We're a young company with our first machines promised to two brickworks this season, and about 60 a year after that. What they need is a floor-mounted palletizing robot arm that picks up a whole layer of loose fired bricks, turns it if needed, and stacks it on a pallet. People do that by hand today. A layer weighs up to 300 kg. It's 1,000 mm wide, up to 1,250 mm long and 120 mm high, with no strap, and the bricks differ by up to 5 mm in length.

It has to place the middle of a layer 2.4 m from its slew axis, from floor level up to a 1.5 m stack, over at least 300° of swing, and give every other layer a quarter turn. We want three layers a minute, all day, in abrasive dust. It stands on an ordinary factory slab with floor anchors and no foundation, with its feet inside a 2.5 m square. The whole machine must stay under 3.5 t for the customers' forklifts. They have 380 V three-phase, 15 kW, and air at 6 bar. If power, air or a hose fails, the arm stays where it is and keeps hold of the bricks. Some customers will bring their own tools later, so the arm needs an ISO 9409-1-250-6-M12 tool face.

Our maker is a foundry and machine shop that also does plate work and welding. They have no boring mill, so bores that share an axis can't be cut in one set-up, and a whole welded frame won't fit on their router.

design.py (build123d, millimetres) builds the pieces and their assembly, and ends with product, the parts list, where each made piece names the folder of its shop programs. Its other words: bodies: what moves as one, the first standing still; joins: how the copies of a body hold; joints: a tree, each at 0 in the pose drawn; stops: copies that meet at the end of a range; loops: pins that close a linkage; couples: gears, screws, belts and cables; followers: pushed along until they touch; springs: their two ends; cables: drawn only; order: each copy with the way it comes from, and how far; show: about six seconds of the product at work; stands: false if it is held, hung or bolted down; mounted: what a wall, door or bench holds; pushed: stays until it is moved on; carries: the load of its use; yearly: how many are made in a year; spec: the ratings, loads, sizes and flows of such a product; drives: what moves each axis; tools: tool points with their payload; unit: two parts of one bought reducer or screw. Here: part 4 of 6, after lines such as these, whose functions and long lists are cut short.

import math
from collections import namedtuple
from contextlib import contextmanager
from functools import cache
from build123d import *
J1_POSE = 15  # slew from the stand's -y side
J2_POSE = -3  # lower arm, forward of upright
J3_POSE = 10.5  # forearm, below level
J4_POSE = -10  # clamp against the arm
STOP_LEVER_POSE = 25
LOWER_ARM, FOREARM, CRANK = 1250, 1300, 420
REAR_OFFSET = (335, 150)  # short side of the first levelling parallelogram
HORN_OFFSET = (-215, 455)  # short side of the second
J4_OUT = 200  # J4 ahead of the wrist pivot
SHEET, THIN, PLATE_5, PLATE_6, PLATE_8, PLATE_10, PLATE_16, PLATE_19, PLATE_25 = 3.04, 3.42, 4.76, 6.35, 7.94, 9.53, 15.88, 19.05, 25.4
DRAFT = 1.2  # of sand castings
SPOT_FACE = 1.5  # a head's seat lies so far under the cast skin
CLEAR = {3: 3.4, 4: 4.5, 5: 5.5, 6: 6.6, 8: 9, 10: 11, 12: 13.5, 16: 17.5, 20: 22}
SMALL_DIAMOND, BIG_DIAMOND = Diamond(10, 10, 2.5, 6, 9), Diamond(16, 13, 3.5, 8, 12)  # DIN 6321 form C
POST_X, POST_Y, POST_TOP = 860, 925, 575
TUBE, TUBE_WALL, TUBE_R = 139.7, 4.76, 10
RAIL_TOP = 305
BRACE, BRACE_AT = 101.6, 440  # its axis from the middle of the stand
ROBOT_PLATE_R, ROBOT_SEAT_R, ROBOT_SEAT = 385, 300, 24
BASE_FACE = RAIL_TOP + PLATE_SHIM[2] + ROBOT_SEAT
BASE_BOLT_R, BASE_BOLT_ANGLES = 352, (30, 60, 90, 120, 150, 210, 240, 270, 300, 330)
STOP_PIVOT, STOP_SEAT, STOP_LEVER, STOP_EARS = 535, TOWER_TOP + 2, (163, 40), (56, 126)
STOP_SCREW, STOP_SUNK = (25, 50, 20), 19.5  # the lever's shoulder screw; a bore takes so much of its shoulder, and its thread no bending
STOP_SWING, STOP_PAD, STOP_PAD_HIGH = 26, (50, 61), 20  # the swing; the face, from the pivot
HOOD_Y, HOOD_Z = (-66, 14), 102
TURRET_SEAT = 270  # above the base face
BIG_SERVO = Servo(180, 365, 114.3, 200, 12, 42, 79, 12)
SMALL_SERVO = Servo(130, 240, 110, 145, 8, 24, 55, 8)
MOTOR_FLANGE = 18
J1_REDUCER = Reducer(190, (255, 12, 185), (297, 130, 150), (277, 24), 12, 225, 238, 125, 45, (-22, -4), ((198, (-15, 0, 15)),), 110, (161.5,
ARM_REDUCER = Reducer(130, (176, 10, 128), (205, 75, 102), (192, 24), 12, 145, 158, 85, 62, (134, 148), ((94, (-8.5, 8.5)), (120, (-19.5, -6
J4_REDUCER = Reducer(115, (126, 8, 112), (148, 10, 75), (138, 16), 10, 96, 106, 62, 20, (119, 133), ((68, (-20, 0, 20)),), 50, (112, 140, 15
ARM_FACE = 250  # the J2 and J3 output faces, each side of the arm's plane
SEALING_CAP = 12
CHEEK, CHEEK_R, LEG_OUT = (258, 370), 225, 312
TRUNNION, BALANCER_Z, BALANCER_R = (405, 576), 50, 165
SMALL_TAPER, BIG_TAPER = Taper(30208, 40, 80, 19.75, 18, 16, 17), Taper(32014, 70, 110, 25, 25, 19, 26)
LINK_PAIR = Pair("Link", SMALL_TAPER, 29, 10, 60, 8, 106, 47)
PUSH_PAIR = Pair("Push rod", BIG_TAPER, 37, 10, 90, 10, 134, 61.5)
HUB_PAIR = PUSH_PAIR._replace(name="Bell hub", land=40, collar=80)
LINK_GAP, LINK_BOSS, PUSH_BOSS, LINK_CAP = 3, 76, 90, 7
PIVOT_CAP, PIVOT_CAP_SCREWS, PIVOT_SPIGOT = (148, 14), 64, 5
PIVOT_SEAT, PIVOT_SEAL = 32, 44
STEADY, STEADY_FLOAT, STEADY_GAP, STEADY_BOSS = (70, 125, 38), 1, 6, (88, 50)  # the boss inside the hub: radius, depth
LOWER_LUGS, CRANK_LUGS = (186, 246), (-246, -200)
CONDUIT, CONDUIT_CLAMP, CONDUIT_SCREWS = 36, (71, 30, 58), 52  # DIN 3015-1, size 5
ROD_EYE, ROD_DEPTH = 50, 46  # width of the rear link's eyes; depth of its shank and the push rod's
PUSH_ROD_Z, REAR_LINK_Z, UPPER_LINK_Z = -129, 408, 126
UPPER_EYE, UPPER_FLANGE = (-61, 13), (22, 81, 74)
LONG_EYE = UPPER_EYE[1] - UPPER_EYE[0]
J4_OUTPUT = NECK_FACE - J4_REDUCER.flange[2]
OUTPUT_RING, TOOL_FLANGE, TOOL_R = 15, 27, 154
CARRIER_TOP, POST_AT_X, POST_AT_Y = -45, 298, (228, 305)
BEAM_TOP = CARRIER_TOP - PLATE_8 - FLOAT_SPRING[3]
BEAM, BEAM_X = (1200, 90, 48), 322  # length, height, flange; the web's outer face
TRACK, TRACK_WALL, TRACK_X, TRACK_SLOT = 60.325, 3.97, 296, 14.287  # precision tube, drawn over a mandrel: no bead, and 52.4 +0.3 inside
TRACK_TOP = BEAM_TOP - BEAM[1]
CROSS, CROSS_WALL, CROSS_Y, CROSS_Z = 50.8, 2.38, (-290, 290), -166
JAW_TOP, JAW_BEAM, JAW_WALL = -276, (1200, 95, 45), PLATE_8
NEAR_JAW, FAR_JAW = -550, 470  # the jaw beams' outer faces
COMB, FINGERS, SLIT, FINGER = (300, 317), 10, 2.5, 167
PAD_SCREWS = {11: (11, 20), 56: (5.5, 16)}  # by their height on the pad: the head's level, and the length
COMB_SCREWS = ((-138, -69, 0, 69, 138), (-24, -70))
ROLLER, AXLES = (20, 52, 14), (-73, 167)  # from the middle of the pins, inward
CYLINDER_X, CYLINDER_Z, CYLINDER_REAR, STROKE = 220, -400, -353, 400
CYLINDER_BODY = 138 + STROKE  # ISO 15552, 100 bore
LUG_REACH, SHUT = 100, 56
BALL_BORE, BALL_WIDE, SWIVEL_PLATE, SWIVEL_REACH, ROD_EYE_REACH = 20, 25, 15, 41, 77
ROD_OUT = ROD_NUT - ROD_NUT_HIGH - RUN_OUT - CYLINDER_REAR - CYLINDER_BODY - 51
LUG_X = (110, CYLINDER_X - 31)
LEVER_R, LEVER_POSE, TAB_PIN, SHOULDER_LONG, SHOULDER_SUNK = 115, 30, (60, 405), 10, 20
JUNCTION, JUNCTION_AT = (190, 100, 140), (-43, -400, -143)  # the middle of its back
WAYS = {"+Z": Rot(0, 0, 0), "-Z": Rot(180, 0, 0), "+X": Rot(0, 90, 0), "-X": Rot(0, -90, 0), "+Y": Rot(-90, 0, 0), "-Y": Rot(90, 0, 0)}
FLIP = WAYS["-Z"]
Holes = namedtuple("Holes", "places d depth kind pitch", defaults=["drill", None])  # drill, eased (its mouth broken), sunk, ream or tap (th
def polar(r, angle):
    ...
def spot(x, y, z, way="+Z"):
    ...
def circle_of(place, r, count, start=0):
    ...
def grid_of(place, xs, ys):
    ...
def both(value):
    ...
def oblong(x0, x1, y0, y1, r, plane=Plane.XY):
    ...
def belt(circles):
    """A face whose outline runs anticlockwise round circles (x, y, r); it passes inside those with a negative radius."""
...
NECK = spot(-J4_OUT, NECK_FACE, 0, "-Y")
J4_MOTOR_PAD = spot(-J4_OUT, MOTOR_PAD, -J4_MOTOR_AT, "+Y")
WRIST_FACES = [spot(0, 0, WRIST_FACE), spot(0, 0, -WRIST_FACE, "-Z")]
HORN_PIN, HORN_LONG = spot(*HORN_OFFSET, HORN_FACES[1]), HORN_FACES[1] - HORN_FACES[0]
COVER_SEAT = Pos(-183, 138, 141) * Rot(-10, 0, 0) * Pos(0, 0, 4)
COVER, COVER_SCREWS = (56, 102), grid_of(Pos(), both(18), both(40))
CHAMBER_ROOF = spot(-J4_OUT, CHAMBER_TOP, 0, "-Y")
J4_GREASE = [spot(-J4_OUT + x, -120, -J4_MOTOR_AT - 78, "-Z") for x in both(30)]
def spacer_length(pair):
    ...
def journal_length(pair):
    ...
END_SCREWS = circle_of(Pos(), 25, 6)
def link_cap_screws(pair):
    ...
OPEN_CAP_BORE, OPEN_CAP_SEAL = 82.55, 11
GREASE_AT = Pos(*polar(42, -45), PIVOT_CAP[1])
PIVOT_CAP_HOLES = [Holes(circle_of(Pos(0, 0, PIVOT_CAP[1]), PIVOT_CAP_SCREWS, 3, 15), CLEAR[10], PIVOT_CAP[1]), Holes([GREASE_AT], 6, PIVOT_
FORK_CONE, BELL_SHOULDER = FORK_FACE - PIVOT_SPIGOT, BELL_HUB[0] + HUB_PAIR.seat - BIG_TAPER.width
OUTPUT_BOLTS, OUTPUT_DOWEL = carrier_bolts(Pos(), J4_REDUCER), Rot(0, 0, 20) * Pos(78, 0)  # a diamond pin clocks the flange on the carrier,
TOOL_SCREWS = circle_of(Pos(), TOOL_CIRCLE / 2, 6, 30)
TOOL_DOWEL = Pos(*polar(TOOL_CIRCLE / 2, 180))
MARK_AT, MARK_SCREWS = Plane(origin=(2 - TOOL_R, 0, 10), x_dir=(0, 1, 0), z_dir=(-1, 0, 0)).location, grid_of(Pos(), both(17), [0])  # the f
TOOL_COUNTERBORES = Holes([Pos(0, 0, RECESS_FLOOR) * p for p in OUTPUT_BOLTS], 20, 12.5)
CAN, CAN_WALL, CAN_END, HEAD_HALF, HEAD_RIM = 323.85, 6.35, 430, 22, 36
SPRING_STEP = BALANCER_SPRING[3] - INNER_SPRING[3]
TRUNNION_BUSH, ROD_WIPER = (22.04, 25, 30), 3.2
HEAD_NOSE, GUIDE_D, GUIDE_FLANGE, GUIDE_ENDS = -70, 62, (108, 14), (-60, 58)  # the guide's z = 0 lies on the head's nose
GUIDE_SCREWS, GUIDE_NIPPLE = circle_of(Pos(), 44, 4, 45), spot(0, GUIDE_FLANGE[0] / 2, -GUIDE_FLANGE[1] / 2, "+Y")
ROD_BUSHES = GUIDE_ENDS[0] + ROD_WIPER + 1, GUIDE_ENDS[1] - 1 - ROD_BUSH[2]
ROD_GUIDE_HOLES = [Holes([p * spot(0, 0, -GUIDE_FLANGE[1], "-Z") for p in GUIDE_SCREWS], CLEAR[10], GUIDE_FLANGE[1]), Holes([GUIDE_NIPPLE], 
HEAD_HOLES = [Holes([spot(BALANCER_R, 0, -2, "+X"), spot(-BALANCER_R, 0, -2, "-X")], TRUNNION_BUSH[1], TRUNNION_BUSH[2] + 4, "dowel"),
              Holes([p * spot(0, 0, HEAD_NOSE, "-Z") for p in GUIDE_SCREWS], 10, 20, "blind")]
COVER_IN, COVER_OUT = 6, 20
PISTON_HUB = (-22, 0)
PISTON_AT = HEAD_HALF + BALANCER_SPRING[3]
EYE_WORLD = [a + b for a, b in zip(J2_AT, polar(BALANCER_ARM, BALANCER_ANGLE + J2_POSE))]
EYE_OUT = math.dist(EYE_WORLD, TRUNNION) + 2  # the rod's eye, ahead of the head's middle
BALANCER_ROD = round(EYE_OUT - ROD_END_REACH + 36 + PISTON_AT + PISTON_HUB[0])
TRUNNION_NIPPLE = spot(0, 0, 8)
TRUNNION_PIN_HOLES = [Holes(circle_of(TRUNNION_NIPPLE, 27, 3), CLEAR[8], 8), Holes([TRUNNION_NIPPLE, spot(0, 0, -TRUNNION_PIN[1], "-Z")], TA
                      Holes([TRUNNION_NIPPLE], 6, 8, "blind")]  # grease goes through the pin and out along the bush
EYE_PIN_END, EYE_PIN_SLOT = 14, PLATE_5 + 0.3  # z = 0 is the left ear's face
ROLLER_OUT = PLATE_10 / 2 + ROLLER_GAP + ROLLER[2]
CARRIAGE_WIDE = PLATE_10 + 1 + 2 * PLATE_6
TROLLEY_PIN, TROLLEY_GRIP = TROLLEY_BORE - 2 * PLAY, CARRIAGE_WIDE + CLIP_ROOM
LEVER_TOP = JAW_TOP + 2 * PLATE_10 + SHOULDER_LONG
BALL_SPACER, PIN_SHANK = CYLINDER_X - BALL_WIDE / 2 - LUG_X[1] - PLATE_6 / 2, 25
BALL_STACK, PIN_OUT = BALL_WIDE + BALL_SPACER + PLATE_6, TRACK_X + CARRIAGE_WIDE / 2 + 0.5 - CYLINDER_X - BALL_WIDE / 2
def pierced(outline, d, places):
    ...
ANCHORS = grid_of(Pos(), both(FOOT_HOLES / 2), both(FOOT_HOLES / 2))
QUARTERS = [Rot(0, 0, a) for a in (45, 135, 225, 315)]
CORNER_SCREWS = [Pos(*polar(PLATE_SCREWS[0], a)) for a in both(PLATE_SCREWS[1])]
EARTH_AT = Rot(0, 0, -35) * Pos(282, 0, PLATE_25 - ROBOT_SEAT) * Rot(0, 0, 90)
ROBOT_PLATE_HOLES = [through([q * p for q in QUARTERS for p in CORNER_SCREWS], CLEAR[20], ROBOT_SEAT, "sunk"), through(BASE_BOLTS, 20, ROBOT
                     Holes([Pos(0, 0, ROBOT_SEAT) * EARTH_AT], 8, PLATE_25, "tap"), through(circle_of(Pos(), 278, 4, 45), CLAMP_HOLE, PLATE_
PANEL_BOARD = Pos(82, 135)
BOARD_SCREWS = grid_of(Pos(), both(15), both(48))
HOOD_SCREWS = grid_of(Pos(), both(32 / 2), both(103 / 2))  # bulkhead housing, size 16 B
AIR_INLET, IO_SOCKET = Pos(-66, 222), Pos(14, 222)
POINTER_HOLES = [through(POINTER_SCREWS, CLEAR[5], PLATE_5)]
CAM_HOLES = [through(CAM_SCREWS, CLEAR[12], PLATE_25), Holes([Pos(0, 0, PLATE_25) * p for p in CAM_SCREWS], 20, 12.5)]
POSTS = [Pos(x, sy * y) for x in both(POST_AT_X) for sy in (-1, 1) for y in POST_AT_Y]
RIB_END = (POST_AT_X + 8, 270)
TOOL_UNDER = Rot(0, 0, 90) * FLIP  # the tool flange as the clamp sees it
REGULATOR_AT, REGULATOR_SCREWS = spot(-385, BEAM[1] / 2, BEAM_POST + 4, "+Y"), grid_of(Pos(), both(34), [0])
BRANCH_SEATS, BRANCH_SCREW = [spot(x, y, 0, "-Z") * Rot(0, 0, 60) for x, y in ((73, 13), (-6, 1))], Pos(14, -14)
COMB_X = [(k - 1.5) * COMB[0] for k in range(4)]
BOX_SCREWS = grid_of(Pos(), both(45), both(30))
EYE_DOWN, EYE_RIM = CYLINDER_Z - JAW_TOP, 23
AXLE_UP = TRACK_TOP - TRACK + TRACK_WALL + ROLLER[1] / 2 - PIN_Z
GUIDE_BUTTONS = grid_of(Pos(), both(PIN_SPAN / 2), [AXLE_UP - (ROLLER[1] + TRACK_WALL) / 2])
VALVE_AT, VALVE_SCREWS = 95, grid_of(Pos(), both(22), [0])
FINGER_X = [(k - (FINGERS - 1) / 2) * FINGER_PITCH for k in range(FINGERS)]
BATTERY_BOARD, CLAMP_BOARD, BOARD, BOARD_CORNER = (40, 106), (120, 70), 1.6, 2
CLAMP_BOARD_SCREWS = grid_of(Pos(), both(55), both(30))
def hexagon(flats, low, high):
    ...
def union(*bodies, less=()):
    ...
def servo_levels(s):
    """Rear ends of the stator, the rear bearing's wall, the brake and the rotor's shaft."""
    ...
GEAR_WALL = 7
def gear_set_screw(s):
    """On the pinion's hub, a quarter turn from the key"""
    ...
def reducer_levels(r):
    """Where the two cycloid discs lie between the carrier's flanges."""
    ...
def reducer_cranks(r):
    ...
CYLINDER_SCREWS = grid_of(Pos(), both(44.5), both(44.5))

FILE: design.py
def ball_eye(body, d):
    """An eye of diameter d with its ball, round the x axis; they are drawn as one"""
    return union(*body, barrel(WAYS["+X"], d, -9, 9), barrel(WAYS["+X"], 26, *both(BALL_WIDE / 2)), less=[barrel(WAYS["+X"], BALL_BORE, -20, 20)])


@cache
def swivel_flange():
    """Its ball's centre is the origin, and the cylinder lies toward +z."""
    back = SWIVEL_REACH - SWIVEL_PLATE
    flange = prism(pierced(oblong(-56, 56, -56, 56, 9), CLEAR[10], CYLINDER_SCREWS), back, SWIVEL_REACH) - barrel(Pos(), 55.1, SWIVEL_REACH - 4.5, SWIVEL_REACH)
    return ball_eye([flange, block(-9, 9, -29, 29, 0, back)], 58)


@cache
def rod_eye():
    """Its ball's centre is the origin, and its shank points to -z."""
    shank = union(barrel(Pos(), 27.5, -ROD_EYE_REACH, -34), hexagon(30, -ROD_EYE_REACH, 10 - ROD_EYE_REACH), block(-9, 9, -10, 10, -35, -15), less=[barrel(Pos(), 20, -80, 33 - ROD_EYE_REACH)])
    return ball_eye([shank], 46)


PORT_VALVE, EXHAUST_UP = 38, 30
PILOT_PORT, GAUGE_PORT = spot(27, 0, 17, "+X"), spot(0, 15, 17, "+Y")


@cache
def port_valve(gauge):
    """Screwed into a cylinder's port at z = 0, with the same port on top and a push-in fitting for the pilot air at +x."""
    bores = [barrel(Pos(), 12, -11, PORT_VALVE), barrel(Pos(), G_HALF[0], PORT_VALVE - 12, PORT_VALVE + 1), barrel(PILOT_PORT, 6.2, -27, 1)]
    return union(barrel(Pos(), G_HALF[0], -10, 0), hexagon(26, 0, 7), prism(oblong(-15, 15, -15, 15, 6), 7, PORT_VALVE), barrel(PILOT_PORT, 12, -14, 0),
                 less=bores + [barrel(GAUGE_PORT, 10, -12, 1)] * gauge)


@cache
def pressure_switch():
    return union(barrel(Pos(), 10, -8, 0), hexagon(24, 0, 16), barrel(Pos(), 23, 16, 44))


@cache
def exhaust_valve():
    """Screwed into a port at z = 0; its body lies along x, with the supply at +x and the exhaust at -x."""
    along = Pos(0, 0, EXHAUST_UP) * WAYS["+X"]
    return union(barrel(Pos(), G_HALF[0], -10, 0), hexagon(26, 0, 7), barrel(Pos(), 22, 7, EXHAUST_UP - 4), barrel(along, 44, -4, 36), along * hexagon(30, -22, 50), barrel(along, 18, -34, 66),
                 less=[barrel(Pos(), 12, -11, EXHAUST_UP), barrel(along, 10.2, -35, 67)])


@cache
def push_in_elbow():
    """With its sealing ring, on which the thread ends flush with the track's inside."""
    along = Pos(0, 0, 20) * WAYS["+X"]
    return union(barrel(Pos(), 10, -4, 0), barrel(Pos(), 15, 0, 2), hexagon(17, 2, 9), barrel(Pos(), 16, 9, 29), barrel(along, 18, 0, 30), less=[barrel(Pos(), 6, -7, 22), barrel(along, 10.2, -3, 31)])


@cache
def push_in_union():
    return union(barrel(WAYS["+X"], 15, -21, 21), *(barrel(WAYS[way], 18, 5, 18) for way in ("+X", "-X")), less=[barrel(WAYS["+X"], 10.4, -22, 22)])


@cache
def push_in_bend():
    """Its ports point to +x and -z."""
    return union(block(-9, 9, -8, 8, -9, 9), barrel(WAYS["+X"], 18, 4, 24), barrel(FLIP, 17, 4, 24), less=[barrel(WAYS["+X"], 10.4, -5.5, 25), barrel(FLIP, 10.3, 0, 25)])


UNION_PITCH, UNION_TIES = 19, both(19.5)


@cache
def cable_tie():
    """Round two unions that lie along x."""
    def band(r):
        return Solid.extrude(station(-1.25) * belt([(y, 0, r) for y in both(UNION_PITCH / 2)]), Vector(2.5, 0, 0))

    return union(band(8.6), block(-1.4, 2.6, -2.3, 2.3, 8, 12), less=[band(7.5)])


@cache
def tie_mount():
    return union(prism(oblong(-12.5, 12.5, -12.5, 12.5, 2), 0, 2), block(-6, 6, -6, 6, 2, 5.5), less=[block(-7, 7, -2.5, 2.5, 2, 4), block(-2.5, 2.5, -7, 7, 2, 4)])


@cache
def push_in_tee():
    return union(barrel(WAYS["+X"], 18, -26, 26), barrel(WAYS["-Y"], 17, 0, 26), less=[barrel(WAYS["+X"], 10.4, -27, 27), barrel(WAYS["-Y"], 10.3, 0, 27)])


@cache
def push_in_branch():
    """A tee with a screw hole between two of its ports."""
    return union(push_in_tee(), block(7, 20, -20, -7, -9, 9), less=[barrel(BRANCH_SCREW, CLEAR[3], -10, 10)])


G_QUARTER, G_HALF = (13.16, 1.337), (20.96, 1.814)  # pipe threads: diameter, pitch
VALVE_INLET = spot(0, 25, 17, "+Y")


@cache
def non_return_valve():
    return union(barrel(Pos(), G_QUARTER[0], -8, 0), hexagon(19, 0, 22), barrel(Pos(), 18, 22, 32), less=[barrel(Pos(), 7, -9, 20), barrel(Pos(), 10.2, 18, 33)])


@cache
def air_valve():
    """Lies along x on z = 0, with a coil at each end."""
    body = [block(-50, 50, -25, 25, 0, 34), *(block(a, b, -20, 20, 2, 32) for a, b in ((-72, -50), (50, 72))), *(block(a, b, -15, 15, 3, 48) for a, b in ((-108, -72), (72, 108)))]
    return union(*body, less=[barrel(VALVE_INLET, G_QUARTER[0], -10, 1), *(barrel(p, CLEAR[4], -1, 40) for p in VALVE_SCREWS)])


@cache
def air_regulator():
    return union(block(-45, 45, -22, 22, 0, 22), barrel(Pos(), 30, 22, 34), less=[barrel(p, CLEAR[5], -1, 30) for p in REGULATOR_SCREWS])


LUG_THICK = 1.5


@cache
def earth_lug():
    """DIN 46234, 8-6; its barrel points to +x."""
    return union(prism(belt([(0, 0, 7), (14, 0, 3.5)]), 0, LUG_THICK), barrel(spot(0, 0, 3.5, "+X"), 7, 11, 21), less=[barrel(Pos(), 8.4, -1, 3)])


def harness_plate(thick, ways):
    return union(prism(oblong(-96, 96, -64, 64, 36), 0, thick), less=[*ways, *(barrel(p, CLEAR[10], -1, thick + 1) for p in HARNESS_SCREWS)])


@cache
def harness_clamp():
    return harness_plate(HARNESS_CLAMP, [barrel(Pos(x, -z), d, -1, HARNESS_CLAMP + 1) for d, places in HARNESS.items() for x, z in places])


@cache
def harness_guide():
    r = J1_REDUCER.bore / 2 - 1
    return harness_plate(HARNESS_GUIDE, [turned([(0, 0), (r, 0), (r, HARNESS_GUIDE - 3), (r + 3, HARNESS_GUIDE), (0, HARNESS_GUIDE)])])


@cache
def harness_post():
    return union(hexagon(17, 0, HARNESS_POST), barrel(Pos(), 10, -22, 0), less=[barrel(Pos(), 10, HARNESS_POST - 20, HARNESS_POST + 1)])


@cache
def lane_clamp():
    ways = [barrel(spot(0, y, LANE_UP, "+X"), d, -20, 20) for d, lanes in LANES.items() for y in lanes]
    return union(prism(oblong(-12, 12, -106, 106, 4), 0, LANE_HIGH), less=[*ways, *(barrel(p, CLEAR[6], -1, LANE_HIGH + 1) for p in LANE_SCREWS)])


@cache
def conduit_clamp():
    long, wide, high = CONDUIT_CLAMP
    return union(prism(oblong(*both(long / 2), *both(wide / 2), 5), 0, high),
                 less=[barrel(spot(0, 0, high / 2, "+Y"), CONDUIT, -wide, wide), *(barrel(p, CLEAR[6], -1, high + 1) for p in conduit_screws(Pos()))])


@cache
def hole_plug():
    return union(turned([(0, 0), (8.7, 0), (8.7, -3.8), (9.6, -3.8), (10.05, -3), (10.05, 0), (12, 0), (11.5, 1.5), (0, 1.5)]))


@cache
def floor_anchor():
    return union(barrel(Pos(), 20, -PLATE_16, 45))  # only what stands above the floor is drawn


@cache
def reed_switch():
    return union(block(-5, 5, 0, 8, -14, 14))


# ---------------------------------------------------------------- junction box: its back on z = 0, y up
BOX_WIDE, BOX_DEEP, BOX_HIGH, BOX_LID, BOX_WALL = *JUNCTION, 20, 3
LID_SCREWS = grid_of(Pos(), both(86), both(61))
BIG_GLAND = spot(58, BOX_HIGH / 2, 50, "+Y")
SMALL_GLANDS = [spot(BOX_WIDE / 2, y, 48, "+X") for y in (39, 13, -13, -39)]
BOX_HOLES = [Holes([FLIP * p for p in BOX_SCREWS], 5, 7, "tap"), Holes([Pos(0, 0, 12) * p for p in CLAMP_BOARD_SCREWS], 3, 8, "tap"),
             Holes([Pos(0, 0, BOX_DEEP - BOX_LID) * p for p in LID_SCREWS], 4, 12, "tap")]


def box_shell(low, high, floor):
    with BuildPart() as shell:
        add(prism(oblong(*both(BOX_WIDE / 2), *both(BOX_HIGH / 2), 8), low, high))
        fillet(shell.faces().sort_by(Axis.Z)[0 if floor > 0 else -1].edges(), 2.5)
        add(prism(oblong(*both(BOX_WIDE / 2 - BOX_WALL), *both(BOX_HIGH / 2 - BOX_WALL), 5), low + floor, high + floor), mode=Mode.SUBTRACT)
    return shell.part


@cache
def junction_box():
    with BuildPart() as box:
        add(box_shell(0, BOX_DEEP - BOX_LID, BOX_WALL))
        add([*(barrel(p, 11, 2, 9) for p in BOX_SCREWS), *(barrel(p, 8, 2, 12) for p in CLAMP_BOARD_SCREWS), *(barrel(p, 13, 2, BOX_DEEP - BOX_LID) for p in LID_SCREWS)])
        add([barrel(BIG_GLAND, 25, -BOX_WALL - 1, 1), *(barrel(p, 16, -BOX_WALL - 1, 1) for p in SMALL_GLANDS)], mode=Mode.SUBTRACT)
        machine(holes=BOX_HOLES)
    return box.part


@cache
def junction_lid():
    low = BOX_DEEP - BOX_LID
    return union(box_shell(low, BOX_DEEP, -BOX_WALL), *(barrel(p, 13, low, BOX_DEEP - 1) for p in LID_SCREWS),
                 less=[hole for p in LID_SCREWS for hole in (barrel(p, 8, low + 8, BOX_DEEP + 1), barrel(p, CLEAR[4], low - 1, BOX_DEEP))])


@cache
def cable_gland(d, cable):
    cap = turned([(0, 0.45 * d), (0.62 * d, 0.45 * d), (0.62 * d, 1.4 * d, 0.3 * d), (0, 1.4 * d)])
    return union(barrel(Pos(), d, -11, 0.45 * d), hexagon(1.3 * d, 0, 0.25 * d), hexagon(1.3 * d, 0.45 * d, 0.95 * d), cap, less=[barrel(Pos(), cable + 0.2, -12, 2 * d)])


# ================================================================ the product, in the order in which it is put together
PLACES, BODIES, JOINS, FASTENERS, SPRINGS, ORDER = {}, {}, [], {}, [], []
BENCHES = [ORDER]
X, Y, Z = Vector(1, 0, 0), Vector(0, 1, 0), Vector(0, 0, 1)


def point(frame, *at):
    return [round(v, 3) + 0 for v in (frame * Pos(*at) if at else frame).position]


def heading(frame, way=Z):
    return [round(v, 6) + 0 for v in (frame * Pos(way)).position - frame.position]


def put(name, body, places):
    """Lists copies of a piece on a body, and gives their names."""
    places = places if isinstance(places, list) else [places]
    known = PLACES.setdefault(name, [])
    copies = [f"{name}-{len(known) + k + 1}" for k in range(len(places))]
    known += places
    BODIES.setdefault(body, []).extend(copies)
    return copies


def step(copies, way=None, travel=0):
    BENCHES[-1].append({"put": copies, **({"from": way, "travel": travel} if travel else {})})


def detour(copies, *moves):
    """A step of several straight moves, from the place outward."""
    BENCHES[-1].append({"put": copies, "path": [[round(v, 3) for v in move] for move in moves]})


def join(copies, others, kind):
    JOINS.extend([a, b, kind] for a in copies for b in others)


def fit(name, body, places, travel=0, way=Z, press=(), weld=(), around=None):
    """Puts copies in, each along its own axis; those that come the same way share a step. `around` is a further move, where other links stand in line."""
    places = places if isinstance(places, list) else [places]
    copies, ways = put(name, body, places), [tuple(heading(p, way)) for p in places]
    for one in dict.fromkeys(ways):
        together = [c for c, w in zip(copies, ways) if w == one]
        if around:
            detour(together, Vector(one) * travel, around)
        else:
            step(together, list(one), travel)
    join(copies, press, "press")
    join(copies, weld, "weld")
    return copies


@contextmanager
def bench(name, way, travel):
    """What is fitted inside is built aside, and then goes in as one."""
    BENCHES.append([])
    yield
    steps = BENCHES.pop()
    BENCHES[-1].append({"group": name, "steps": steps})
    step(["@" + name], way, travel)


def screw_name(kind, d, length, finish=None):
    name = f"{kind} M{d}x{length}"
    standard = {"Cap": "ISO4762", "Hex": "ISO4017", "Countersunk": "ISO10642"}[kind.split()[-2].capitalize()]
    grade = " 12.9" if kind.startswith("High-tensile") else ""
    FASTENERS[name] = {"bought": f"{standard} M{d}x{length}{grade}", **({"finish": finish} if finish else {})}
    return name


def screws(kind, d, length, body, places, finish=None, around=None):
    # Screws without a lock nut go in with threadlocker, and the faces of gear chambers and caps with liquid gasket; neither is listed
    return fit(screw_name(kind, d, length, finish), body, places, length + 5, around=around)


def lifted(places, by):
    return [p * Pos(0, 0, by) for p in places]


def sided(x_dir, z_dir, origin=(0, 0, 0)):
    return Plane(origin=origin, x_dir=x_dir, z_dir=z_dir).location


RED, GREY, STAND_GREY, ORANGE, YELLOW, BLACK = "#b8282f paint", "#8b9099 paint", "#7d8a96 paint", "#e2701c paint", "#e0b410 paint", "#1b1b1d paint"

# ---------------------------------------------------------------- frames
BASE = Pos(0, 0, BASE_FACE)
TURRET = BASE * Pos(0, 0, TURRET_SEAT) * Rot(0, 0, J1_POSE) * sided(Y, X)
SHOULDER = TURRET * Pos(*J2_AT)
LEAN, DIP = Rot(0, 0, J2_POSE), Rot(0, 0, J3_POSE)
LOWER, CRANKED = SHOULDER * LEAN, SHOULDER * DIP
ELBOW = SHOULDER * Pos(*polar(LOWER_ARM, 90 + J2_POSE))
FORE = ELBOW * DIP
WRIST = ELBOW * Pos(*polar(FOREARM, 180 + J3_POSE))
PUSH_ROD = SHOULDER * Pos(*polar(CRANK, J3_POSE), PUSH_ROD_Z) * LEAN
REAR_LINK = SHOULDER * Pos(*REAR_OFFSET, REAR_LINK_Z) * LEAN
UPPER_LINK = WRIST * Pos(*HORN_OFFSET, UPPER_LINK_Z) * DIP
BALANCER_TILT = math.degrees(math.atan2(TRUNNION[1] - EYE_WORLD[1], TRUNNION[0] - EYE_WORLD[0]))
BALANCER = TURRET * Pos(*TRUNNION, BALANCER_Z) * Rot(0, 0, BALANCER_TILT) * sided(Z, X, (2, 0, 0))
CLAMP = Pos((WRIST * Pos(-J4_OUT, J4_OUTPUT - OUTPUT_RING - TOOL_FLANGE)).position) * Rot(0, 0, J1_POSE + J4_POSE)
RIGHT, LEFT, UPWARD, DOWNWARD = heading(TURRET), heading(TURRET, -Z), [0, 0, 1], [0, 0, -1]


# ---------------------------------------------------------------- units that come more than once
def reducer(tag, r, case, carrier, fixed, moving, travel, way):
    a, mid, b = reducer_levels(r)
    parts = {"case": put(f"{tag} reducer case", fixed, case), "bearing": put(f"{tag} main bearing", fixed, [case * Pos(0, 0, z) for z in (a - 22, b + 2)]),
             "carrier": put(f"{tag} reducer carrier", moving, carrier), "disc": put(f"{tag} cycloid disc", moving, [carrier * Pos(0, 0, z) for z in (a, mid + 0.5)]),
             "crank": put(f"{tag} reducer crankshaft", moving, [carrier * p for p in reducer_cranks(r)])}
    if r.wheel:
        parts["wheel"] = put(f"{tag} centre gear", moving, carrier)
    step([c for copies in parts.values() for c in copies], heading(case, way), travel)
    return parts


def servo(axis, tag, s, face, body, gear, gear_reach):
    """A motor with its pinion, screwed to a face whose z points at the motor."""
    at, rear = face * FLIP, servo_levels(s)
    with bench(f"{axis} motor", heading(face), gear_reach + 20):
        parts = {"housing": put(f"{tag} motor housing", body, at), "stator": put(f"{tag} stator", body, at), "rotor": put(f"{tag} rotor", f"{axis} rotor", at),
                 "bearing": put(f"{tag} rotor bearing", body, [at * Pos(0, 0, z) for z in (-22, rear[0] - 16)]),
                 "brake": put(f"{tag} brake", body, at), "encoder": put(f"{tag} encoder", body, at)}
        step([c for copies in parts.values() for c in copies])
        parts["gear"] = fit(gear, f"{axis} rotor", at, s.reach)
        fit("Set screw M6x6", f"{axis} rotor", at * gear_set_screw(s) * Pos(0, 0, 6 - GEAR_WALL), 12)
    screws("Cap screw", s.bolt, {12: 40, 8: 30}[s.bolt], body, lifted(motor_screws(face, s), MOTOR_FLANGE))
    return {**parts, "at": at}


def link_bearings(near, housing, body, pin_body, pair=LINK_PAIR):
    """Both cups, the inner cone and the seal of a link pin."""
    b, seat = pair.taper, near * Pos(0, 0, -pair.seat)
    fit(f"Cup {b.code}", body, seat, pair.seat + 5, press=housing)
    fit(f"Cup {b.code}", body, seat * spot(0, 0, -pair.land, "-Z"), 100, press=housing)
    cone = fit(f"Cone {b.code}", pin_body, seat, pair.seat + 5)
    fit(f"Seal {pair.collar}x{b.od}x{pair.seal}", body, near * Pos(0, 0, -0.5) * FLIP, 15, -Z, press=housing)
    return cone


def link_closure(near, length, body, pin_body, cone, pin, around=None, pair=LINK_PAIR):
    """The spacer that sets the preload, the outer cone, the end plate that clamps them, and the cap. The bearings are packed with grease for life."""
    b, large, travel = pair.taper, pair.taper is BIG_TAPER, length - pair.seat + 5
    back, far = near * spot(0, 0, -pair.seat - pair.land, "-Z"), near * spot(0, 0, -length, "-Z")
    fit(f"{pair.name} cone spacer", pin_body, back * Pos(0, 0, b.cone - b.width - pair.land), travel, around=around)
    join(cone + fit(f"Cone {b.code}", pin_body, back, travel, around=around), pin, "press")
    fit("Large pin plate" if large else "Pin plate", pin_body, back * Pos(0, 0, b.width), travel - 5, around=around)
    fit(screw_name("Hex screw", 10 if large else 12, 30), pin_body, [back * p for p in lifted(END_SCREWS if large else [Pos()], b.width + PLATE_10)], travel - 10, around=around)
    fit("Large link cap" if large else "Grey link cap" if body == "turret" else "Link cap", body, far, 10, around=around)
    kind, finish = ("Cap screw", None) if body == "turret" else ("Red cap screw", RED)
    screws(kind, 6, 16, body, [far * p for p in link_cap_screws(pair).places], finish, around)


def link_housing(near, housing, body, pin_body, pair=LINK_PAIR):
    cone = link_bearings(near, housing, body, pin_body, pair)
    fit("Push rod spacer" if pair is PUSH_PAIR else "Pin spacer", pin_body, near * Pos(0, 0, LINK_GAP - spacer_length(pair)), 20)
    return near, body, pin_body, cone, pair


def pressed_pin(near, pin_body, eye, link, pair=LINK_PAIR):
    name = "Push rod pin" if pair is PUSH_PAIR else "Long link pin" if eye == LONG_EYE else "Short link pin"
    return fit(name, pin_body, near * Pos(0, 0, LINK_GAP + eye), eye + spacer_length(pair) + journal_length(pair) + 5, press=link)


def close_eye(housing, length, pin, around=None):
    near, body, pin_body, cone, pair = housing
    link_closure(near, length, body, pin_body, cone, pin, around, pair)


def locating_pins(diamond, length, body, places, holder):
    """A round dowel, pressed in by half its length, places the joint, and a diamond pin clocks it."""
    fit(f"Dowel {diamond.d}x{length}", body, places[0] * Pos(0, 0, -length / 2), 25, press=holder)
    fit(f"Diamond pin {diamond.d}x{diamond.head}", body, places[1], 25, press=holder)


def conduit_holder(seat, body, travel):
    fit("Conduit clamp", body, seat, travel)
    screws("Cap screw", 6, 70, body, lifted(conduit_screws(seat), CONDUIT_CLAMP[2]))


def grease_ports(frame, ports, body):
    fit("Grease nipple", body, frame * ports[0], 10)
    fit("Screw plug", body, frame * ports[1], 12)


def pivot_caps(faces, body):
    fit("Pivot cap", body, faces, 20)
    fit("Grease nipple", body, [f * GREASE_AT for f in faces], 10)


def panel_fitting(name, d, body, places, wall):
    """A gland or socket that passes through a wall, with its nut behind."""
    fit(name, body, places, 20)
    fit(f"Lock nut M{d}", body, [p * spot(0, 0, -wall, "-Z") for p in places], 14)


def pivot_seals(faces, housing, body):
    fit("Seal 80x100x10", body, lifted(faces, -PIVOT_SEAL), PIVOT_SEAL + 5, press=housing)


def pivot_bearings(faces, housing, shaft, body):
    seats = [f * Pos(0, 0, -PIVOT_SPIGOT) * FLIP for f in faces]
    fit("Cone 32014", "forearm", seats, 170, -Z, press=shaft)
    fit("Cup 32014", body, seats, 170, -Z)
    fit("Shim", body, lifted(faces, -PIVOT_SPIGOT), 170)


def pivot_screws(faces, body):
    screws("Red cap screw", 10, 30, body, [f * p for f in faces for p in PIVOT_CAP_HOLES[0].places], RED)


# ---------------------------------------------------------------- stand
CORNERS = [Pos(x, y) for x in both(POST_X) for y in both(POST_Y)]
RAIL_MID = Pos(0, 0, RAIL_TOP - TUBE / 2)
feet = fit("Foot plate", "stand", CORNERS)
posts = fit("Stand post", "stand", [c * spot(0, 0, PLATE_16, "-X") for c in CORNERS], 50, X)
side_rails = fit("Side rail", "stand", [RAIL_MID * Pos(x, 0) * Rot(0, 0, 90) for x in both(POST_X)], POST_TOP)

end_rails = fit("End rail", "stand", [RAIL_MID * Pos(0, y) for y in both(POST_Y)], POST_TOP)
cross_beam = fit("Cross beam", "stand", RAIL_MID * Rot(0, 0, 90), POST_TOP, weld=end_rails)
half_beams = [fit("Half beam", "stand", RAIL_MID * Rot(0, 0, a) * Pos(TUBE / 2, 0), POST_TOP, weld=[*cross_beam, rail])[0] for a, rail in zip((180, 0), side_rails)]
for k, quarter in enumerate(QUARTERS):
    under, beside = quarter * Pos(0, 0, RAIL_TOP - PLATE_19), [*cross_beam, half_beams[k in (0, 3)]]
    brace = fit("Stand brace", "stand", under * Pos(BRACE_AT, 0, -BRACE / 2) * Rot(0, 0, 90), POST_TOP, weld=beside)
    fit("Corner plate", "stand", under, 300, weld=beside + brace)
for corner, foot, post in zip(CORNERS, feet, posts):
    east, north = corner.position.X > 0, corner.position.Y > 0
    join([post], [foot, side_rails[east], end_rails[north]], "weld")
    for out, rail in ((0 if east else 180, end_rails[north]), (90 if north else 270, side_rails[east])):
        fit("Foot gusset", "stand", corner * Rot(0, 0, out) * spot(TUBE / 2, PLATE_10 / 2, PLATE_16, "-Y"), POST_TOP, Y, weld=[foot, post])
        fit("Top gusset", "stand", corner * Rot(0, 0, out + 180) * spot(TUBE / 2, PLATE_10 / 2, RAIL_TOP, "-Y"), 300, Y, weld=[rail, post])
ROBOT_PLATE = BASE * Pos(0, 0, -ROBOT_SEAT)
fit("Plate shim", "stand", [q * p for q in QUARTERS for p in lifted(CORNER_SCREWS, RAIL_TOP)], 10)
fit("Robot plate", "stand", ROBOT_PLATE, 300)
fit("Plate screw M20x45", "stand", [ROBOT_PLATE * p for p in ROBOT_PLATE_HOLES[0].places], 50)
fit("Earth lug", "stand", BASE * EARTH_AT, 10)
fit("Serrated washer", "stand", BASE * EARTH_AT * Pos(0, 0, LUG_THICK), 10)
screws("Earth hex screw", 8, 20, "stand", BASE * EARTH_AT * Pos(0, 0, LUG_THICK + 0.8))
anchor_places = [c * ANCHORS[k] * Pos(0, 0, PLATE_16) for c in CORNERS for k in ((0, 3) if c.position.X * c.position.Y < 0 else (1, 2))]
anchors = fit("Floor anchor", "stand", anchor_places, 30)
fit("Nut M20", "stand", anchor_places, 50)

# ---------------------------------------------------------------- base and J1
J1_CASE = BASE * spot(0, 0, TURRET_SEAT, "-Z")
J1_CARRIER = TURRET * WAYS["-Y"]
with bench("base and turret", UPWARD, 100):
    base = fit("Base", "stand", BASE)
    fit("Zero pointer", "stand", BASE * POINTER_SEAT, 20)
    screws("Hex screw", 5, 12, "stand", [BASE * POINTER_SEAT * p for p in POINTER_HOLES[0].places])
    j1 = reducer("J1", J1_REDUCER, J1_CASE, J1_CARRIER, "stand", "turret", 320, -Z)
    screws("Red cap screw", 12, 40, "stand", circle_of(J1_CASE * spot(0, 0, J1_REDUCER.flange[1], "-Z"), *J1_REDUCER.screws), RED)
    turret = fit("Turret", "turret", TURRET, 200, Y)
    screws("Cap screw", 20, 220, "turret", lifted(carrier_bolts(J1_CARRIER, J1_REDUCER), J1_REDUCER.length))
    fit("Harness guard", "stand", BASE * Pos(0, 0, GUARD_TOP - SHEET), 80, -Z)
    screws("Hex screw", 6, 12, "stand", [BASE * p * spot(0, 0, GUARD_TOP - SHEET, "-Z") for p in GUARD_SCREWS])
    fit("Base cable clamp", "stand", BASE * LANE_CLAMP, 100, -Z)
    screws("Cap screw", 6, 80, "stand", [BASE * LANE_CLAMP * p * FLIP for p in LANE_SCREWS])
for p, angle in zip(BASE_HOLES[0].places, BASE_BOLT_ANGLES):
    detour(put(screw_name("Hex screw", 20, 55), "stand", BASE * p), Z * 90, (*polar(250, angle), 0))
fit("Fork bracket", "stand", [BASE * f for f in FORK_PLACES], 400, Y)
screws("Cap screw", 16, 80, "stand", [BASE * f * p for f in FORK_PLACES for p in lifted(FORK_HOLES[0].places, -SPOT_FACE)])
stop_cam = fit("Stop cam", "turret", TURRET * FLANGE_TOP, 60)
screws("Cap screw", 12, 45, "turret", [TURRET * FLANGE_TOP * p for p in lifted(CAM_HOLES[1].places, -CAM_HOLES[1].depth)])
STOP_AT = BASE * STOP_FACE
ear_face = Pos(0, STOP_EARS[0], -10) * Rot(-DRAFT, 0, 0)
stop_pads = fit("Stop pad", "stand", STOP_AT * ear_face * Pos(0, 0, 13), 80)
stop_pads += fit("Stop pad", "stand", STOP_AT * Rot(0, 0, 180) * ear_face * Pos(0, 0, 13 + STOP_PAD_HIGH) * Rot(0, 180, 0), 80, -Z)
join(stop_pads, base, "glue")
stop_lever = fit("Stop lever", "stop lever", STOP_AT * Rot(0, 0, STOP_LEVER_POSE), 80)
fit("Washer M24", "stand", STOP_AT * Pos(0, 0, STOP_SCREW[1] - STOP_SUNK - 4), 20)  # it leaves the lever 1.1 of end play, for plate that is rolled up to 1 over size
fit("Shoulder screw 25x50", "stand", STOP_AT * Pos(0, 0, -STOP_SUNK), 85)
grease_ports(TURRET, J1_GREASE, "turret")
fit("Drain plug", "turret", TURRET * J1_DRAIN, 15)
fit("Seal 120x140x12", "turret", TURRET * HARNESS_SEAT * Pos(0, 0, -2) * FLIP, 750, -Z, press=turret)
HARNESS_TOP = HARNESS_GUIDE + HARNESS_POST + HARNESS_CLAMP
fit("Harness guide", "turret", TURRET * HARNESS_SEAT, 750)
fit("Harness post", "turret", [TURRET * HARNESS_SEAT * p for p in lifted(HARNESS_SCREWS, HARNESS_GUIDE)], 30)
fit("Harness clamp", "turret", TURRET * HARNESS_SEAT * Pos(0, 0, HARNESS_TOP - HARNESS_CLAMP), 550)
screws("Cap screw", 10, 35, "turret", [TURRET * HARNESS_SEAT * p for p in lifted(HARNESS_SCREWS, HARNESS_TOP)])
j1_motor = servo("J1", "7.5 kW", BIG_SERVO, TURRET * J1_MOTOR_PAD, "turret", "J1 input gear", 120)

PLATE = BASE * PANEL
PLATE_BACK = PLATE * PANEL_BOARD * Rot(0, 180, 0)
SOCKETS = [PLATE * Pos(y, HOOD_Z, PLATE_5) for y in HOOD_Y]
with bench("connector plate", [1, 0, 0], 60):
    fit("Connector plate", "stand", PLATE)
    for at in SOCKETS:
        step(put("Heavy-duty socket", "stand", at) + put("Heavy-duty hood", "stand", at), heading(at), 30)
    screws("Cap screw", 4, 8, "stand", [s * p for s in SOCKETS for p in lifted(HOOD_SCREWS, 4)])
    panel_fitting("Air inlet", 20, "stand", [PLATE * Pos(0, 0, PLATE_5) * AIR_INLET], PLATE_5)
    panel_fitting("Signal socket", 20, "stand", [PLATE * Pos(0, 0, PLATE_5) * IO_SOCKET], PLATE_5)
    fit("Board spacer", "stand", [PLATE_BACK * p for p in BOARD_SCREWS], 10)
    fit("Battery board", "stand", PLATE_BACK * Pos(0, 0, 8), 30)
    screws("Cap screw", 3, 6, "stand", [PLATE_BACK * p for p in lifted(BOARD_SCREWS, 8 + BOARD)])
screws("Hex screw", 6, 12, "stand", [PLATE * p for p in lifted(PANEL_SCREWS, PLATE_5)])

# ---------------------------------------------------------------- J2 and J3
ELBOW_EARS = [LOWER * f for f in FORK_FACES]
with bench("lower arm and crank", UPWARD, 500):
    lower_arm = fit("Lower arm", "lower arm", LOWER)
    pivot_seals(ELBOW_EARS, lower_arm, "lower arm")
    fit("Sealing cap", "lower arm", LOWER * HUB_FACE * Pos(0, 0, -7 - SEALING_CAP), 25, press=lower_arm)
    conduit_holder(LOWER * LOWER_CONDUIT, "lower arm", 200)
    fit("Buffer", "lower arm", [LOWER * p for p in (*buffer_holes("J2", LOWER_LUGS).places, *LINKAGE_SEATS)], 20)
    with bench("crank", LEFT, 80):
        crank = fit("Crank", "crank", CRANKED)
        fit("Buffer", "crank", [CRANKED * p for p in buffer_holes("J3", CRANK_LUGS).places], 20)
        steady_pin = fit("Steady pin", "crank", CRANKED * STUB_FACE, STUB_SEAT + 10, press=crank)
        STEADY_AT = CRANKED * STUB_FACE * Pos(0, 0, STEADY_GAP)
        steady_rings = put("Steady bearing outer ring", "lower arm", STEADY_AT) + put("Steady bearing inner ring", "crank", STEADY_AT)
        step(steady_rings, RIGHT, STEADY[2] + 10)
        join(steady_rings[1:], steady_pin, "press")
        fit("Large pin plate", "crank", STEADY_AT * Pos(0, 0, STEADY[2]), 20)
        screws("Hex screw", 10, 30, "crank", [STEADY_AT * p for p in lifted(END_SCREWS, STEADY[2] + PLATE_10)])
arm_drives = {}
for axis, link, face, output in (("J2", "lower arm", CHEEK_FACES[0], LOWER * HUB_FACE), ("J3", "crank", CHEEK_FACES[1], CRANKED * CRANK_FACE)):
    case = TURRET * face * Pos(0, 0, ARM_FACE - CHEEK[1])
    adapter = case * Pos(0, 0, ARM_REDUCER.flange[2])
    gearing = reducer("Arm", ARM_REDUCER, case, output, "turret", link, 140, Z)
    # Eighteen screws at 103 kN each pass 31000 N m by friction; the motor gives 26000 at most.
    screws("High-tensile cap screw", 16, 160, link, lifted(carrier_bolts(output, ARM_REDUCER), ARM_REDUCER.length))
    fit("Motor adapter", "turret", adapter, 60)
    screws("Cap screw", 12, 70, "turret", [adapter * p for p in ADAPTER_HOLES[0].places])
    grease_ports(adapter, ARM_GREASE, "turret")
    arm_drives[axis] = gearing, servo(axis, "7.5 kW", BIG_SERVO, adapter * ADAPTER_FACE * Rot(0, 0, 180), "turret", "Arm input gear", 170)

# ---------------------------------------------------------------- elbow, forearm and push rod
with bench("forearm", UPWARD, 300):
    elbow_housing = fit("Elbow housing", "forearm", FORE)
    locating_pins(SMALL_DIAMOND, 32, "forearm", [FORE * JOINT * p for p in JOINT_DOWELS], elbow_housing)
    forearm = fit("Forearm", "forearm", FORE, 40, -X)
    screws("Red cap screw", 12, 40, "forearm", [FORE * p for p in FOREARM_HOLES[0].places], RED)
fit("Elbow spacer", "forearm", FORE * ELBOW_FACES[0], 90)
elbow_shaft = fit("Elbow shaft", "forearm", ELBOW, 520, -Z, press=elbow_housing)
pivot_bearings(ELBOW_EARS, lower_arm, elbow_shaft, "lower arm")
fit("Bell spacer", "forearm", FORE * Pos(0, 0, FORK_CONE), 150)
with bench("open cap", RIGHT, 150):
    open_cap = fit("Open pivot cap", "lower arm", ELBOW_EARS[0])
    fit("Seal 80x100x10", "lower arm", ELBOW_EARS[0] * Pos(0, 0, OPEN_CAP_SEAL) * FLIP, 20, press=open_cap)
pivot_caps(ELBOW_EARS[1:], "lower arm")
pivot_screws(ELBOW_EARS, "lower arm")
with bench("push rod", heading(PUSH_ROD, X), 120):
    push_rod = fit("Push rod", "push rod", PUSH_ROD)
    push_eyes = [link_housing(PUSH_ROD * eye, push_rod, "push rod", pin_body, PUSH_PAIR) for eye, pin_body in zip(PUSH_EYES, ("crank", "forearm"))]
for eye, link in zip(push_eyes, (crank, elbow_housing)):
    near, _, pin_body, *_ = eye
    close_eye(eye, PUSH_BOSS, pressed_pin(near, pin_body, LONG_EYE, link, PUSH_PAIR))
WEIGHT = CRANKED * WEIGHT_FACE
locating_pins(BIG_DIAMOND, 40, "crank", [WEIGHT * p for p in WEIGHT_DOWELS], crank)
fit("Counterweight", "crank", WEIGHT, 200)
for k in range(WEIGHT_DISCS):
    fit("Weight disc", "crank", WEIGHT * Pos(0, 0, WEIGHT_FLOOR + k * PLATE_25), WEIGHT_THICK)
WEIGHT_HEADS = [WEIGHT * p for p in lifted(WEIGHT_BOLTS, WEIGHT_FLOOR + WEIGHT_DISCS * PLATE_25)]
fit("Washer M20", "crank", WEIGHT_HEADS, 20)
screws("Hex screw", 20, 220, "crank", lifted(WEIGHT_HEADS, 3))

# ---------------------------------------------------------------- balancer
BALANCER_TOP = BALANCER * Pos(0, 0, PISTON_AT)
with bench("balancer", heading(BALANCER), 500):
    head = fit("Balancer head", "balancer", BALANCER)
    GUIDE = BALANCER * Pos(0, 0, HEAD_NOSE)
    with bench("rod guide", heading(BALANCER, -Z), 70):
        rod_guide = fit("Rod guide", "balancer", GUIDE)
        for z, way in zip(ROD_BUSHES, (-Z, Z)):
            fit("Rod bush", "balancer", GUIDE * Pos(0, 0, z), 50, way, press=rod_guide)
        fit("Grease nipple", "balancer", GUIDE * GUIDE_NIPPLE, 10)
    screws("Cap screw", 10, 30, "balancer", [GUIDE * p for p in ROD_GUIDE_HOLES[0].places])
    nested = [fit(name, "balancer", BALANCER * Pos(0, 0, HEAD_HALF), travel)[0] for name, travel in (("Inner spring", 20), ("Balancer spring", 400))]
    fit("Balancer rod", "balancer rod", BALANCER_TOP * Pos(0, 0, PISTON_HUB[0]), BALANCER_ROD + 10)
    fit("Balancer piston", "balancer rod", BALANCER_TOP, 30)
    screws("Hex screw", 20, 50, "balancer rod", BALANCER_TOP * Pos(0, 0, PISTON_HUB[1]))
    with bench("can", heading(BALANCER), CAN_END + 30):
        can = fit("Balancer can", "balancer", BALANCER)
        fit("Balancer cover", "balancer", BALANCER * Pos(0, 0, CAN_END), 20, weld=can)
        fit("Balancer lug", "balancer", BALANCER * Rot(0, 0, -35) * sided(Z, Y, (CAN / 2, -PLATE_10 / 2, 50)), 30, Y, weld=can)
    join(can, head, "weld")
    fit("Jack plug", "balancer", BALANCER * Pos(0, 0, CAN_END + COVER_OUT), 20)
    fit("Bush 22x25x30", "balancer", [BALANCER * p for p in lifted(HEAD_HOLES[0].places, -TRUNNION_BUSH[2])], 35, press=head)
    fit("Rod wiper", "balancer", GUIDE * Pos(0, 0, GUIDE_ENDS[0]), 260, -Z, press=rod_guide)
    with bench("rod end", heading(BALANCER, -Z), 50):
        fit("Rod end", "balancer rod", BALANCER * Pos(0, 0, -EYE_OUT))
        fit("Thin nut M24", "balancer rod", BALANCER_TOP * Pos(0, 0, PISTON_HUB[0] - BALANCER_ROD - 12), 60)
SPRINGS += [{"copy": copy, "from": ["balancer", point(BALANCER, 0, 0, HEAD_HALF)], "to": ["balancer rod", point(BALANCER_TOP, 0, 0, z)]} for copy, z in zip(nested, (-SPRING_STEP, 0))]
fit("Trunnion pin", "turret", [TURRET * f for f in TRUNNION_FACES], 80)
screws("Cap screw", 8, 20, "turret", [TURRET * f * p for f in TRUNNION_FACES for p in TRUNNION_PIN_HOLES[0].places])
fit("Grease nipple", "turret", [TURRET * f * TRUNNION_NIPPLE for f in TRUNNION_FACES], 10)
EYE, UP_AND_BACK = LOWER * EYE_FACE, heading(TURRET, Vector(200, 600))
fit("Eye pin", "lower arm", EYE, 90, around=UP_AND_BACK)
detour(put("Pin keeper", "lower arm", EYE * KEEPER_AT), heading(EYE, X * -5), heading(EYE, Z * 20), heading(EYE, X * 60), UP_AND_BACK)
fit(screw_name("Hex screw", 8, 20), "lower arm", [EYE * KEEPER_AT * p for p in lifted(KEEPER_SCREWS, PLATE_5)], 20 + EYE_PIN_END, around=UP_AND_BACK)

# ---------------------------------------------------------------- wrist and J4
WRIST_EARS = [WRIST * f for f in WRIST_FACES]
TOOL = CLAMP * TOOL_UNDER * Pos(0, 0, -TOOL_FLANGE)
RING = TOOL * Pos(0, 0, -OUTPUT_RING)
J4_CASE = WRIST * NECK * spot(0, 0, J4_REDUCER.flange[2], "-Z")
with bench("wrist", heading(TURRET, -X), 300):
    wrist = fit("Wrist housing", "wrist", WRIST)
    pivot_seals(WRIST_EARS, wrist, "wrist")
    horn_eye = link_housing(WRIST * HORN_PIN, wrist, "wrist", "upper link")
    fit("Seal 60x80x8", "wrist", WRIST * CHAMBER_ROOF * Pos(0, 0, -8), 130, press=wrist)
    grease_ports(WRIST, J4_GREASE, "wrist")
    j4 = reducer("J4", J4_REDUCER, J4_CASE, RING * FLIP, "wrist", "flange", 160, -Z)
    screws("Red cap screw", 10, 80, "wrist", circle_of(J4_CASE * spot(0, 0, J4_REDUCER.flange[1], "-Z"), *J4_REDUCER.screws, 11.25), RED)
    fit("Diamond pin 10x24", "flange", RING * OUTPUT_DOWEL * Pos(0, 0, -1), 20, press=j4["carrier"])
    fit("Output ring", "flange", RING, 30)
    with bench("tool flange", heading(TOOL), 20):
        tool_flange = fit("Tool flange", "flange", TOOL)
        fit("Dowel 12x24", "flange", TOOL * Pos(0, 0, TOOL_FLANGE - 15) * TOOL_DOWEL, 20, press=tool_flange)
    screws("High-tensile cap screw", 12, 40, "flange", [TOOL * p for p in lifted(TOOL_COUNTERBORES.places, -TOOL_COUNTERBORES.depth)])
    fit("Zero mark", "flange", TOOL * MARK_AT, 10)
    screws("Hex screw", 4, 10, "flange", [TOOL * MARK_AT * p for p in lifted(MARK_SCREWS, SHEET)])
    j4_motor = servo("J4", "3 kW", SMALL_SERVO, WRIST * J4_MOTOR_PAD * Rot(0, 0, -90), "wrist", "J4 input gear", 120)
    fit("Wrist cover", "wrist", WRIST * COVER_SEAT, 20)
    screws("Red cap screw", 6, 16, "wrist", [WRIST * COVER_SEAT * p for p in lifted(COVER_SCREWS, SHEET)], RED)
fit("Wrist spacer", "forearm", FORE * TIP_FACES[0], 170)
wrist_shaft = fit("Wrist shaft", "forearm", FORE * Pos(-FOREARM, 0), 450, -Z, press=forearm)
pivot_bearings(WRIST_EARS, wrist, wrist_shaft, "wrist")
pivot_caps(WRIST_EARS, "wrist")
pivot_screws(WRIST_EARS, "wrist")

# ---------------------------------------------------------------- upper link, bell crank and rear link: each link gets its pins under the press, and goes on from the right
(BELL_PIVOT, BELL_LONG), (BELL_TOP, TOP_LONG), (BELL_TAIL, TAIL_LONG) = [(ELBOW * face, length) for face, length in BELL_BOSSES]
SPLICE, BRACKET_EYE = UPPER_LINK * UPPER_JOINT, TURRET * LUG_FACE
with bench("upper link", RIGHT, 150):
    front_half = fit("Upper link half", "upper link", UPPER_LINK)
    horn_pin = pressed_pin(WRIST * HORN_PIN, "upper link", LONG_EYE, front_half)
    fit("Dowel 8x32", "upper link", [SPLICE * p for p in lifted(UPPER_DOWELS, -16)], 25, press=front_half)
    with bench("rear half", heading(UPPER_LINK, X), 30):
        rear_half = fit("Upper link half", "upper link", UPPER_LINK * Pos(FOREARM, 0) * Rot(0, 180, 0))
        top_pin = pressed_pin(BELL_TOP, "upper link", LONG_EYE, rear_half)
    screws("Red cap screw", 12, 60, "upper link", [SPLICE * p * spot(0, 0, -UPPER_FLANGE[0], "-Z") for p in UPPER_SCREWS], RED)
    fit("Nut M12", "upper link", [SPLICE * p for p in lifted(UPPER_SCREWS, UPPER_FLANGE[0])], 20)
close_eye(horn_eye, HORN_LONG, horn_pin)
with bench("bell crank", RIGHT, 130):
    bell = fit("Bell crank", "bell crank", ELBOW)
    hub_cone = link_bearings(BELL_PIVOT, bell, "bell crank", "forearm", HUB_PAIR)
    top_eye = link_housing(BELL_TOP, bell, "bell crank", "upper link")
    rear_eye = link_housing(BELL_TAIL, bell, "bell crank", "rear link")
join(hub_cone, elbow_shaft, "press")
link_closure(BELL_PIVOT, BELL_LONG, "bell crank", "forearm", hub_cone, [], pair=HUB_PAIR)
close_eye(top_eye, TOP_LONG, top_pin)
locating_pins(BIG_DIAMOND, 40, "turret", [TURRET * BRACKET_PAD * p for p in BRACKET_DOWELS], turret)
with bench("rear link", RIGHT, 150):
    rear_link = fit("Rear link", "rear link", REAR_LINK)
    lug_pin, tail_pin = (pressed_pin(near, "rear link", ROD_EYE, rear_link) for near in (BRACKET_EYE, BELL_TAIL))
    with bench("link bracket", RIGHT, 200):
        lug_eye = link_housing(BRACKET_EYE, fit("Link bracket", "turret", TURRET), "turret", "rear link")
    close_eye(lug_eye, LINK_BOSS, lug_pin)
screws("High-tensile cap screw", 16, 220, "turret", [TURRET * p for p in BRACKET_HOLES[1].places])
close_eye(rear_eye, TAIL_LONG, tail_pin, heading(TURRET, Vector(300, 300, -100)))

# ---------------------------------------------------------------- clamp
SIDES = [CLAMP, CLAMP * Rot(0, 0, 180)]
BEAMS = [s * sided(-Y, -X, (BEAM_X, 0, BEAM_TOP - BEAM[1] / 2)) for s in SIDES]
TRACKS = [s * Pos(TRACK_X, 0, TRACK_TOP - TRACK / 2) * Rot(0, 0, 90) for s in SIDES]

JAWS = {"near jaw": CLAMP * sided(Y, X, (0, NEAR_JAW, JAW_TOP)), "far jaw": CLAMP * sided(-Y, -X, (0, FAR_JAW, JAW_TOP))}
CYLINDERS = [CLAMP * sided(X * s, Y, (s * CYLINDER_X, CYLINDER_REAR, CYLINDER_Z)) for s in (1, -1)]
REEDS = [CYLINDERS[0] * Rot(0, 0, 90) * Pos(0, 54, z) for z in (69 + ROD_OUT - SHUT / 2, CYLINDER_BODY - 69)]  # gripped and open
BOX = CLAMP * spot(*JUNCTION_AT, "-Y")
VALVE = CLAMP * Pos(VALVE_AT, CROSS_Y[0], CROSS_Z + CROSS / 2 + PLATE_8)
REGULATOR = BEAMS[1] * REGULATOR_AT
POST_FEET = [CLAMP * p for p in lifted(POSTS, BEAM_TOP)]
ROD_LEVEL = JAW_TOP + PLATE_10
LEVER = CLAMP * Pos(0, 0, LEVER_TOP - PLATE_10) * Rot(0, 0, LEVER_POSE)


def cylinder_pins(body, eye):
    for s, way in ((1, "+Z"), (-1, "-Z")):
        at = JAWS[body] * spot(eye, EYE_DOWN, s * (CYLINDER_X + BALL_WIDE / 2), way)
        step(put("Ball spacer", body, at * Pos(0, 0, -BALL_WIDE - BALL_SPACER)), DOWNWARD, 40)
        fit("Cylinder pin", body, at, PIN_OUT + BALL_STACK + 5)
        fit("Large washer M10", body, at * spot(0, 0, -BALL_STACK, "-Z"), 10)
        screws("Hex screw", 10, 20, body, at * spot(0, 0, -BALL_STACK - 2.5, "-Z"))


def jaw(body, pins):
    """A jaw is welded and dressed aside, lifted onto its trolleys and pinned."""
    at, near = JAWS[body], body == "near jaw"
    with bench(body, heading(at, -X), 420):
        beam = fit("Jaw beam", body, at * sided(-Z, X, (0, -JAW_BEAM[1] / 2, 0)))
        for z, way in ((JAW_BEAM[0] / 2, Z), (-JAW_BEAM[0] / 2 - PLATE_5, -Z)):
            fit("Jaw end plate", body, at * Pos(0, 0, z), 20, way, weld=beam)
        cheeks = [fit("Near carriage plate" if near else "Far carriage plate", body, [at * Pos(0, 0, s * TRACK_X + z - PLATE_6 / 2) for z in both(s * (CARRIAGE_WIDE - PLATE_6) / 2)], 50, X, weld=beam)
                  for s in (1, -1)]
        for s, pair in zip((1, -1), cheeks):
            fit("Jaw gusset", body, at * sided(Z * s, Y * s, (JAW_BEAM[2], JAW_WALL * (s < 0) - JAW_BEAM[1], s * (TRACK_X + CARRIAGE_WIDE / 2))), 30, Y, weld=[*beam, pair[1]])
        fit("Jaw lug", body, [at * Pos(0, 0, z - PLATE_6 / 2) for z in both(LUG_X[0])], 60, X, weld=beam)
        fit("Long jaw lug" if near else "Jaw lug", body, [at * Pos(0, 0, s * LUG_X[1] - PLATE_6 / 2) for s in (1, -1)], 60, X, weld=beam)
        fit("Long rod tab" if near else "Short rod tab", body, SIDES[not near] * Pos(TAB_PIN[0], -TAB_PIN[1], JAW_TOP), 70, weld=beam)
        combs = [at * sided(Z, -X, (0, 0, x)) for x in COMB_X]
        fit("Comb", body, combs, 30)
        screws("Orange cap screw", 8, 25, body, [p for c in combs for p in grid_of(c * Pos(0, 0, PLATE_5), *COMB_SCREWS)], ORANGE)
        pads = [c * Pos(x, -COMB[1]) * Rot(0, 180, 0) for c in combs for x in FINGER_X]
        fit("Finger pad", body, pads, 20)
        for y, (level, length) in PAD_SCREWS.items():
            screws("Countersunk screw", 5, length, body, [p * Pos(0, y, level) for p in pads])
    for s, way in ((1, "+Z"), (-1, "-Z")):
        heads = [at * p * spot(0, 0, s * (TRACK_X + CARRIAGE_WIDE / 2), way) for p in pins]
        fit("Trolley pin", body, heads, 30)
        fit("Circlip 20", body, lifted([p * FLIP for p in heads], TROLLEY_GRIP + 0.05), 10)


def trolleys(body, pins, way):
    middle = JAWS[body] * Pos((pins[0].position + pins[1].position) / 2)
    for s in (1, -1):
        at = middle * Pos(0, 0, s * TRACK_X)
        with bench(f"{body} trolley {'AB'[s < 0]}", way, 520):
            trolley = fit("Trolley plate", body, at * Pos(0, 0, -PLATE_10 / 2))
            fit("Guide button", body, [at * p * turn * Pos(0, 0, PLATE_10 / 2) for p in GUIDE_BUTTONS for turn in (Pos(), FLIP)], 10, press=trolley)
            for x in AXLES:
                axle = fit("Roller axle", body, at * Pos(x, AXLE_UP), 40, press=trolley)
                ends = [at * Pos(x, AXLE_UP) * turn for turn in (Pos(), FLIP)]
                fit("Roller spacer", body, lifted(ends, PLATE_10 / 2), 25)
                fit("Track roller", body, lifted(ends, ROLLER_OUT - ROLLER[2]), 20, press=axle)
                fit("Circlip 20", body, lifted(ends, ROLLER_OUT + 0.05), 10)


with bench("carrier", DOWNWARD, 30):
    carrier = fit("Carrier plate", "flange", CLAMP * Pos(0, 0, CARRIER_TOP - PLATE_8))
    rib_angle = math.degrees(math.atan2(RIB_END[1], RIB_END[0]))
    ribs = fit("Carrier rib", "flange", [CLAMP * Rot(0, 0, a) * spot(0, PLATE_8 / 2, CARRIER_TOP, "-Y") for a in (*both(rib_angle), 180 - rib_angle, 180 + rib_angle)], 20, Y, weld=carrier)
    fit("Hub plate", "flange", CLAMP * Pos(0, 0, -PLATE_10), 20, weld=ribs)
    fit("Centring ring", "flange", CLAMP * TOOL_UNDER, 20, -Z)
screws("Hex screw", 12, 30, "flange", [CLAMP * TOOL_UNDER * p for p in lifted(TOOL_SCREWS, PLATE_10)])
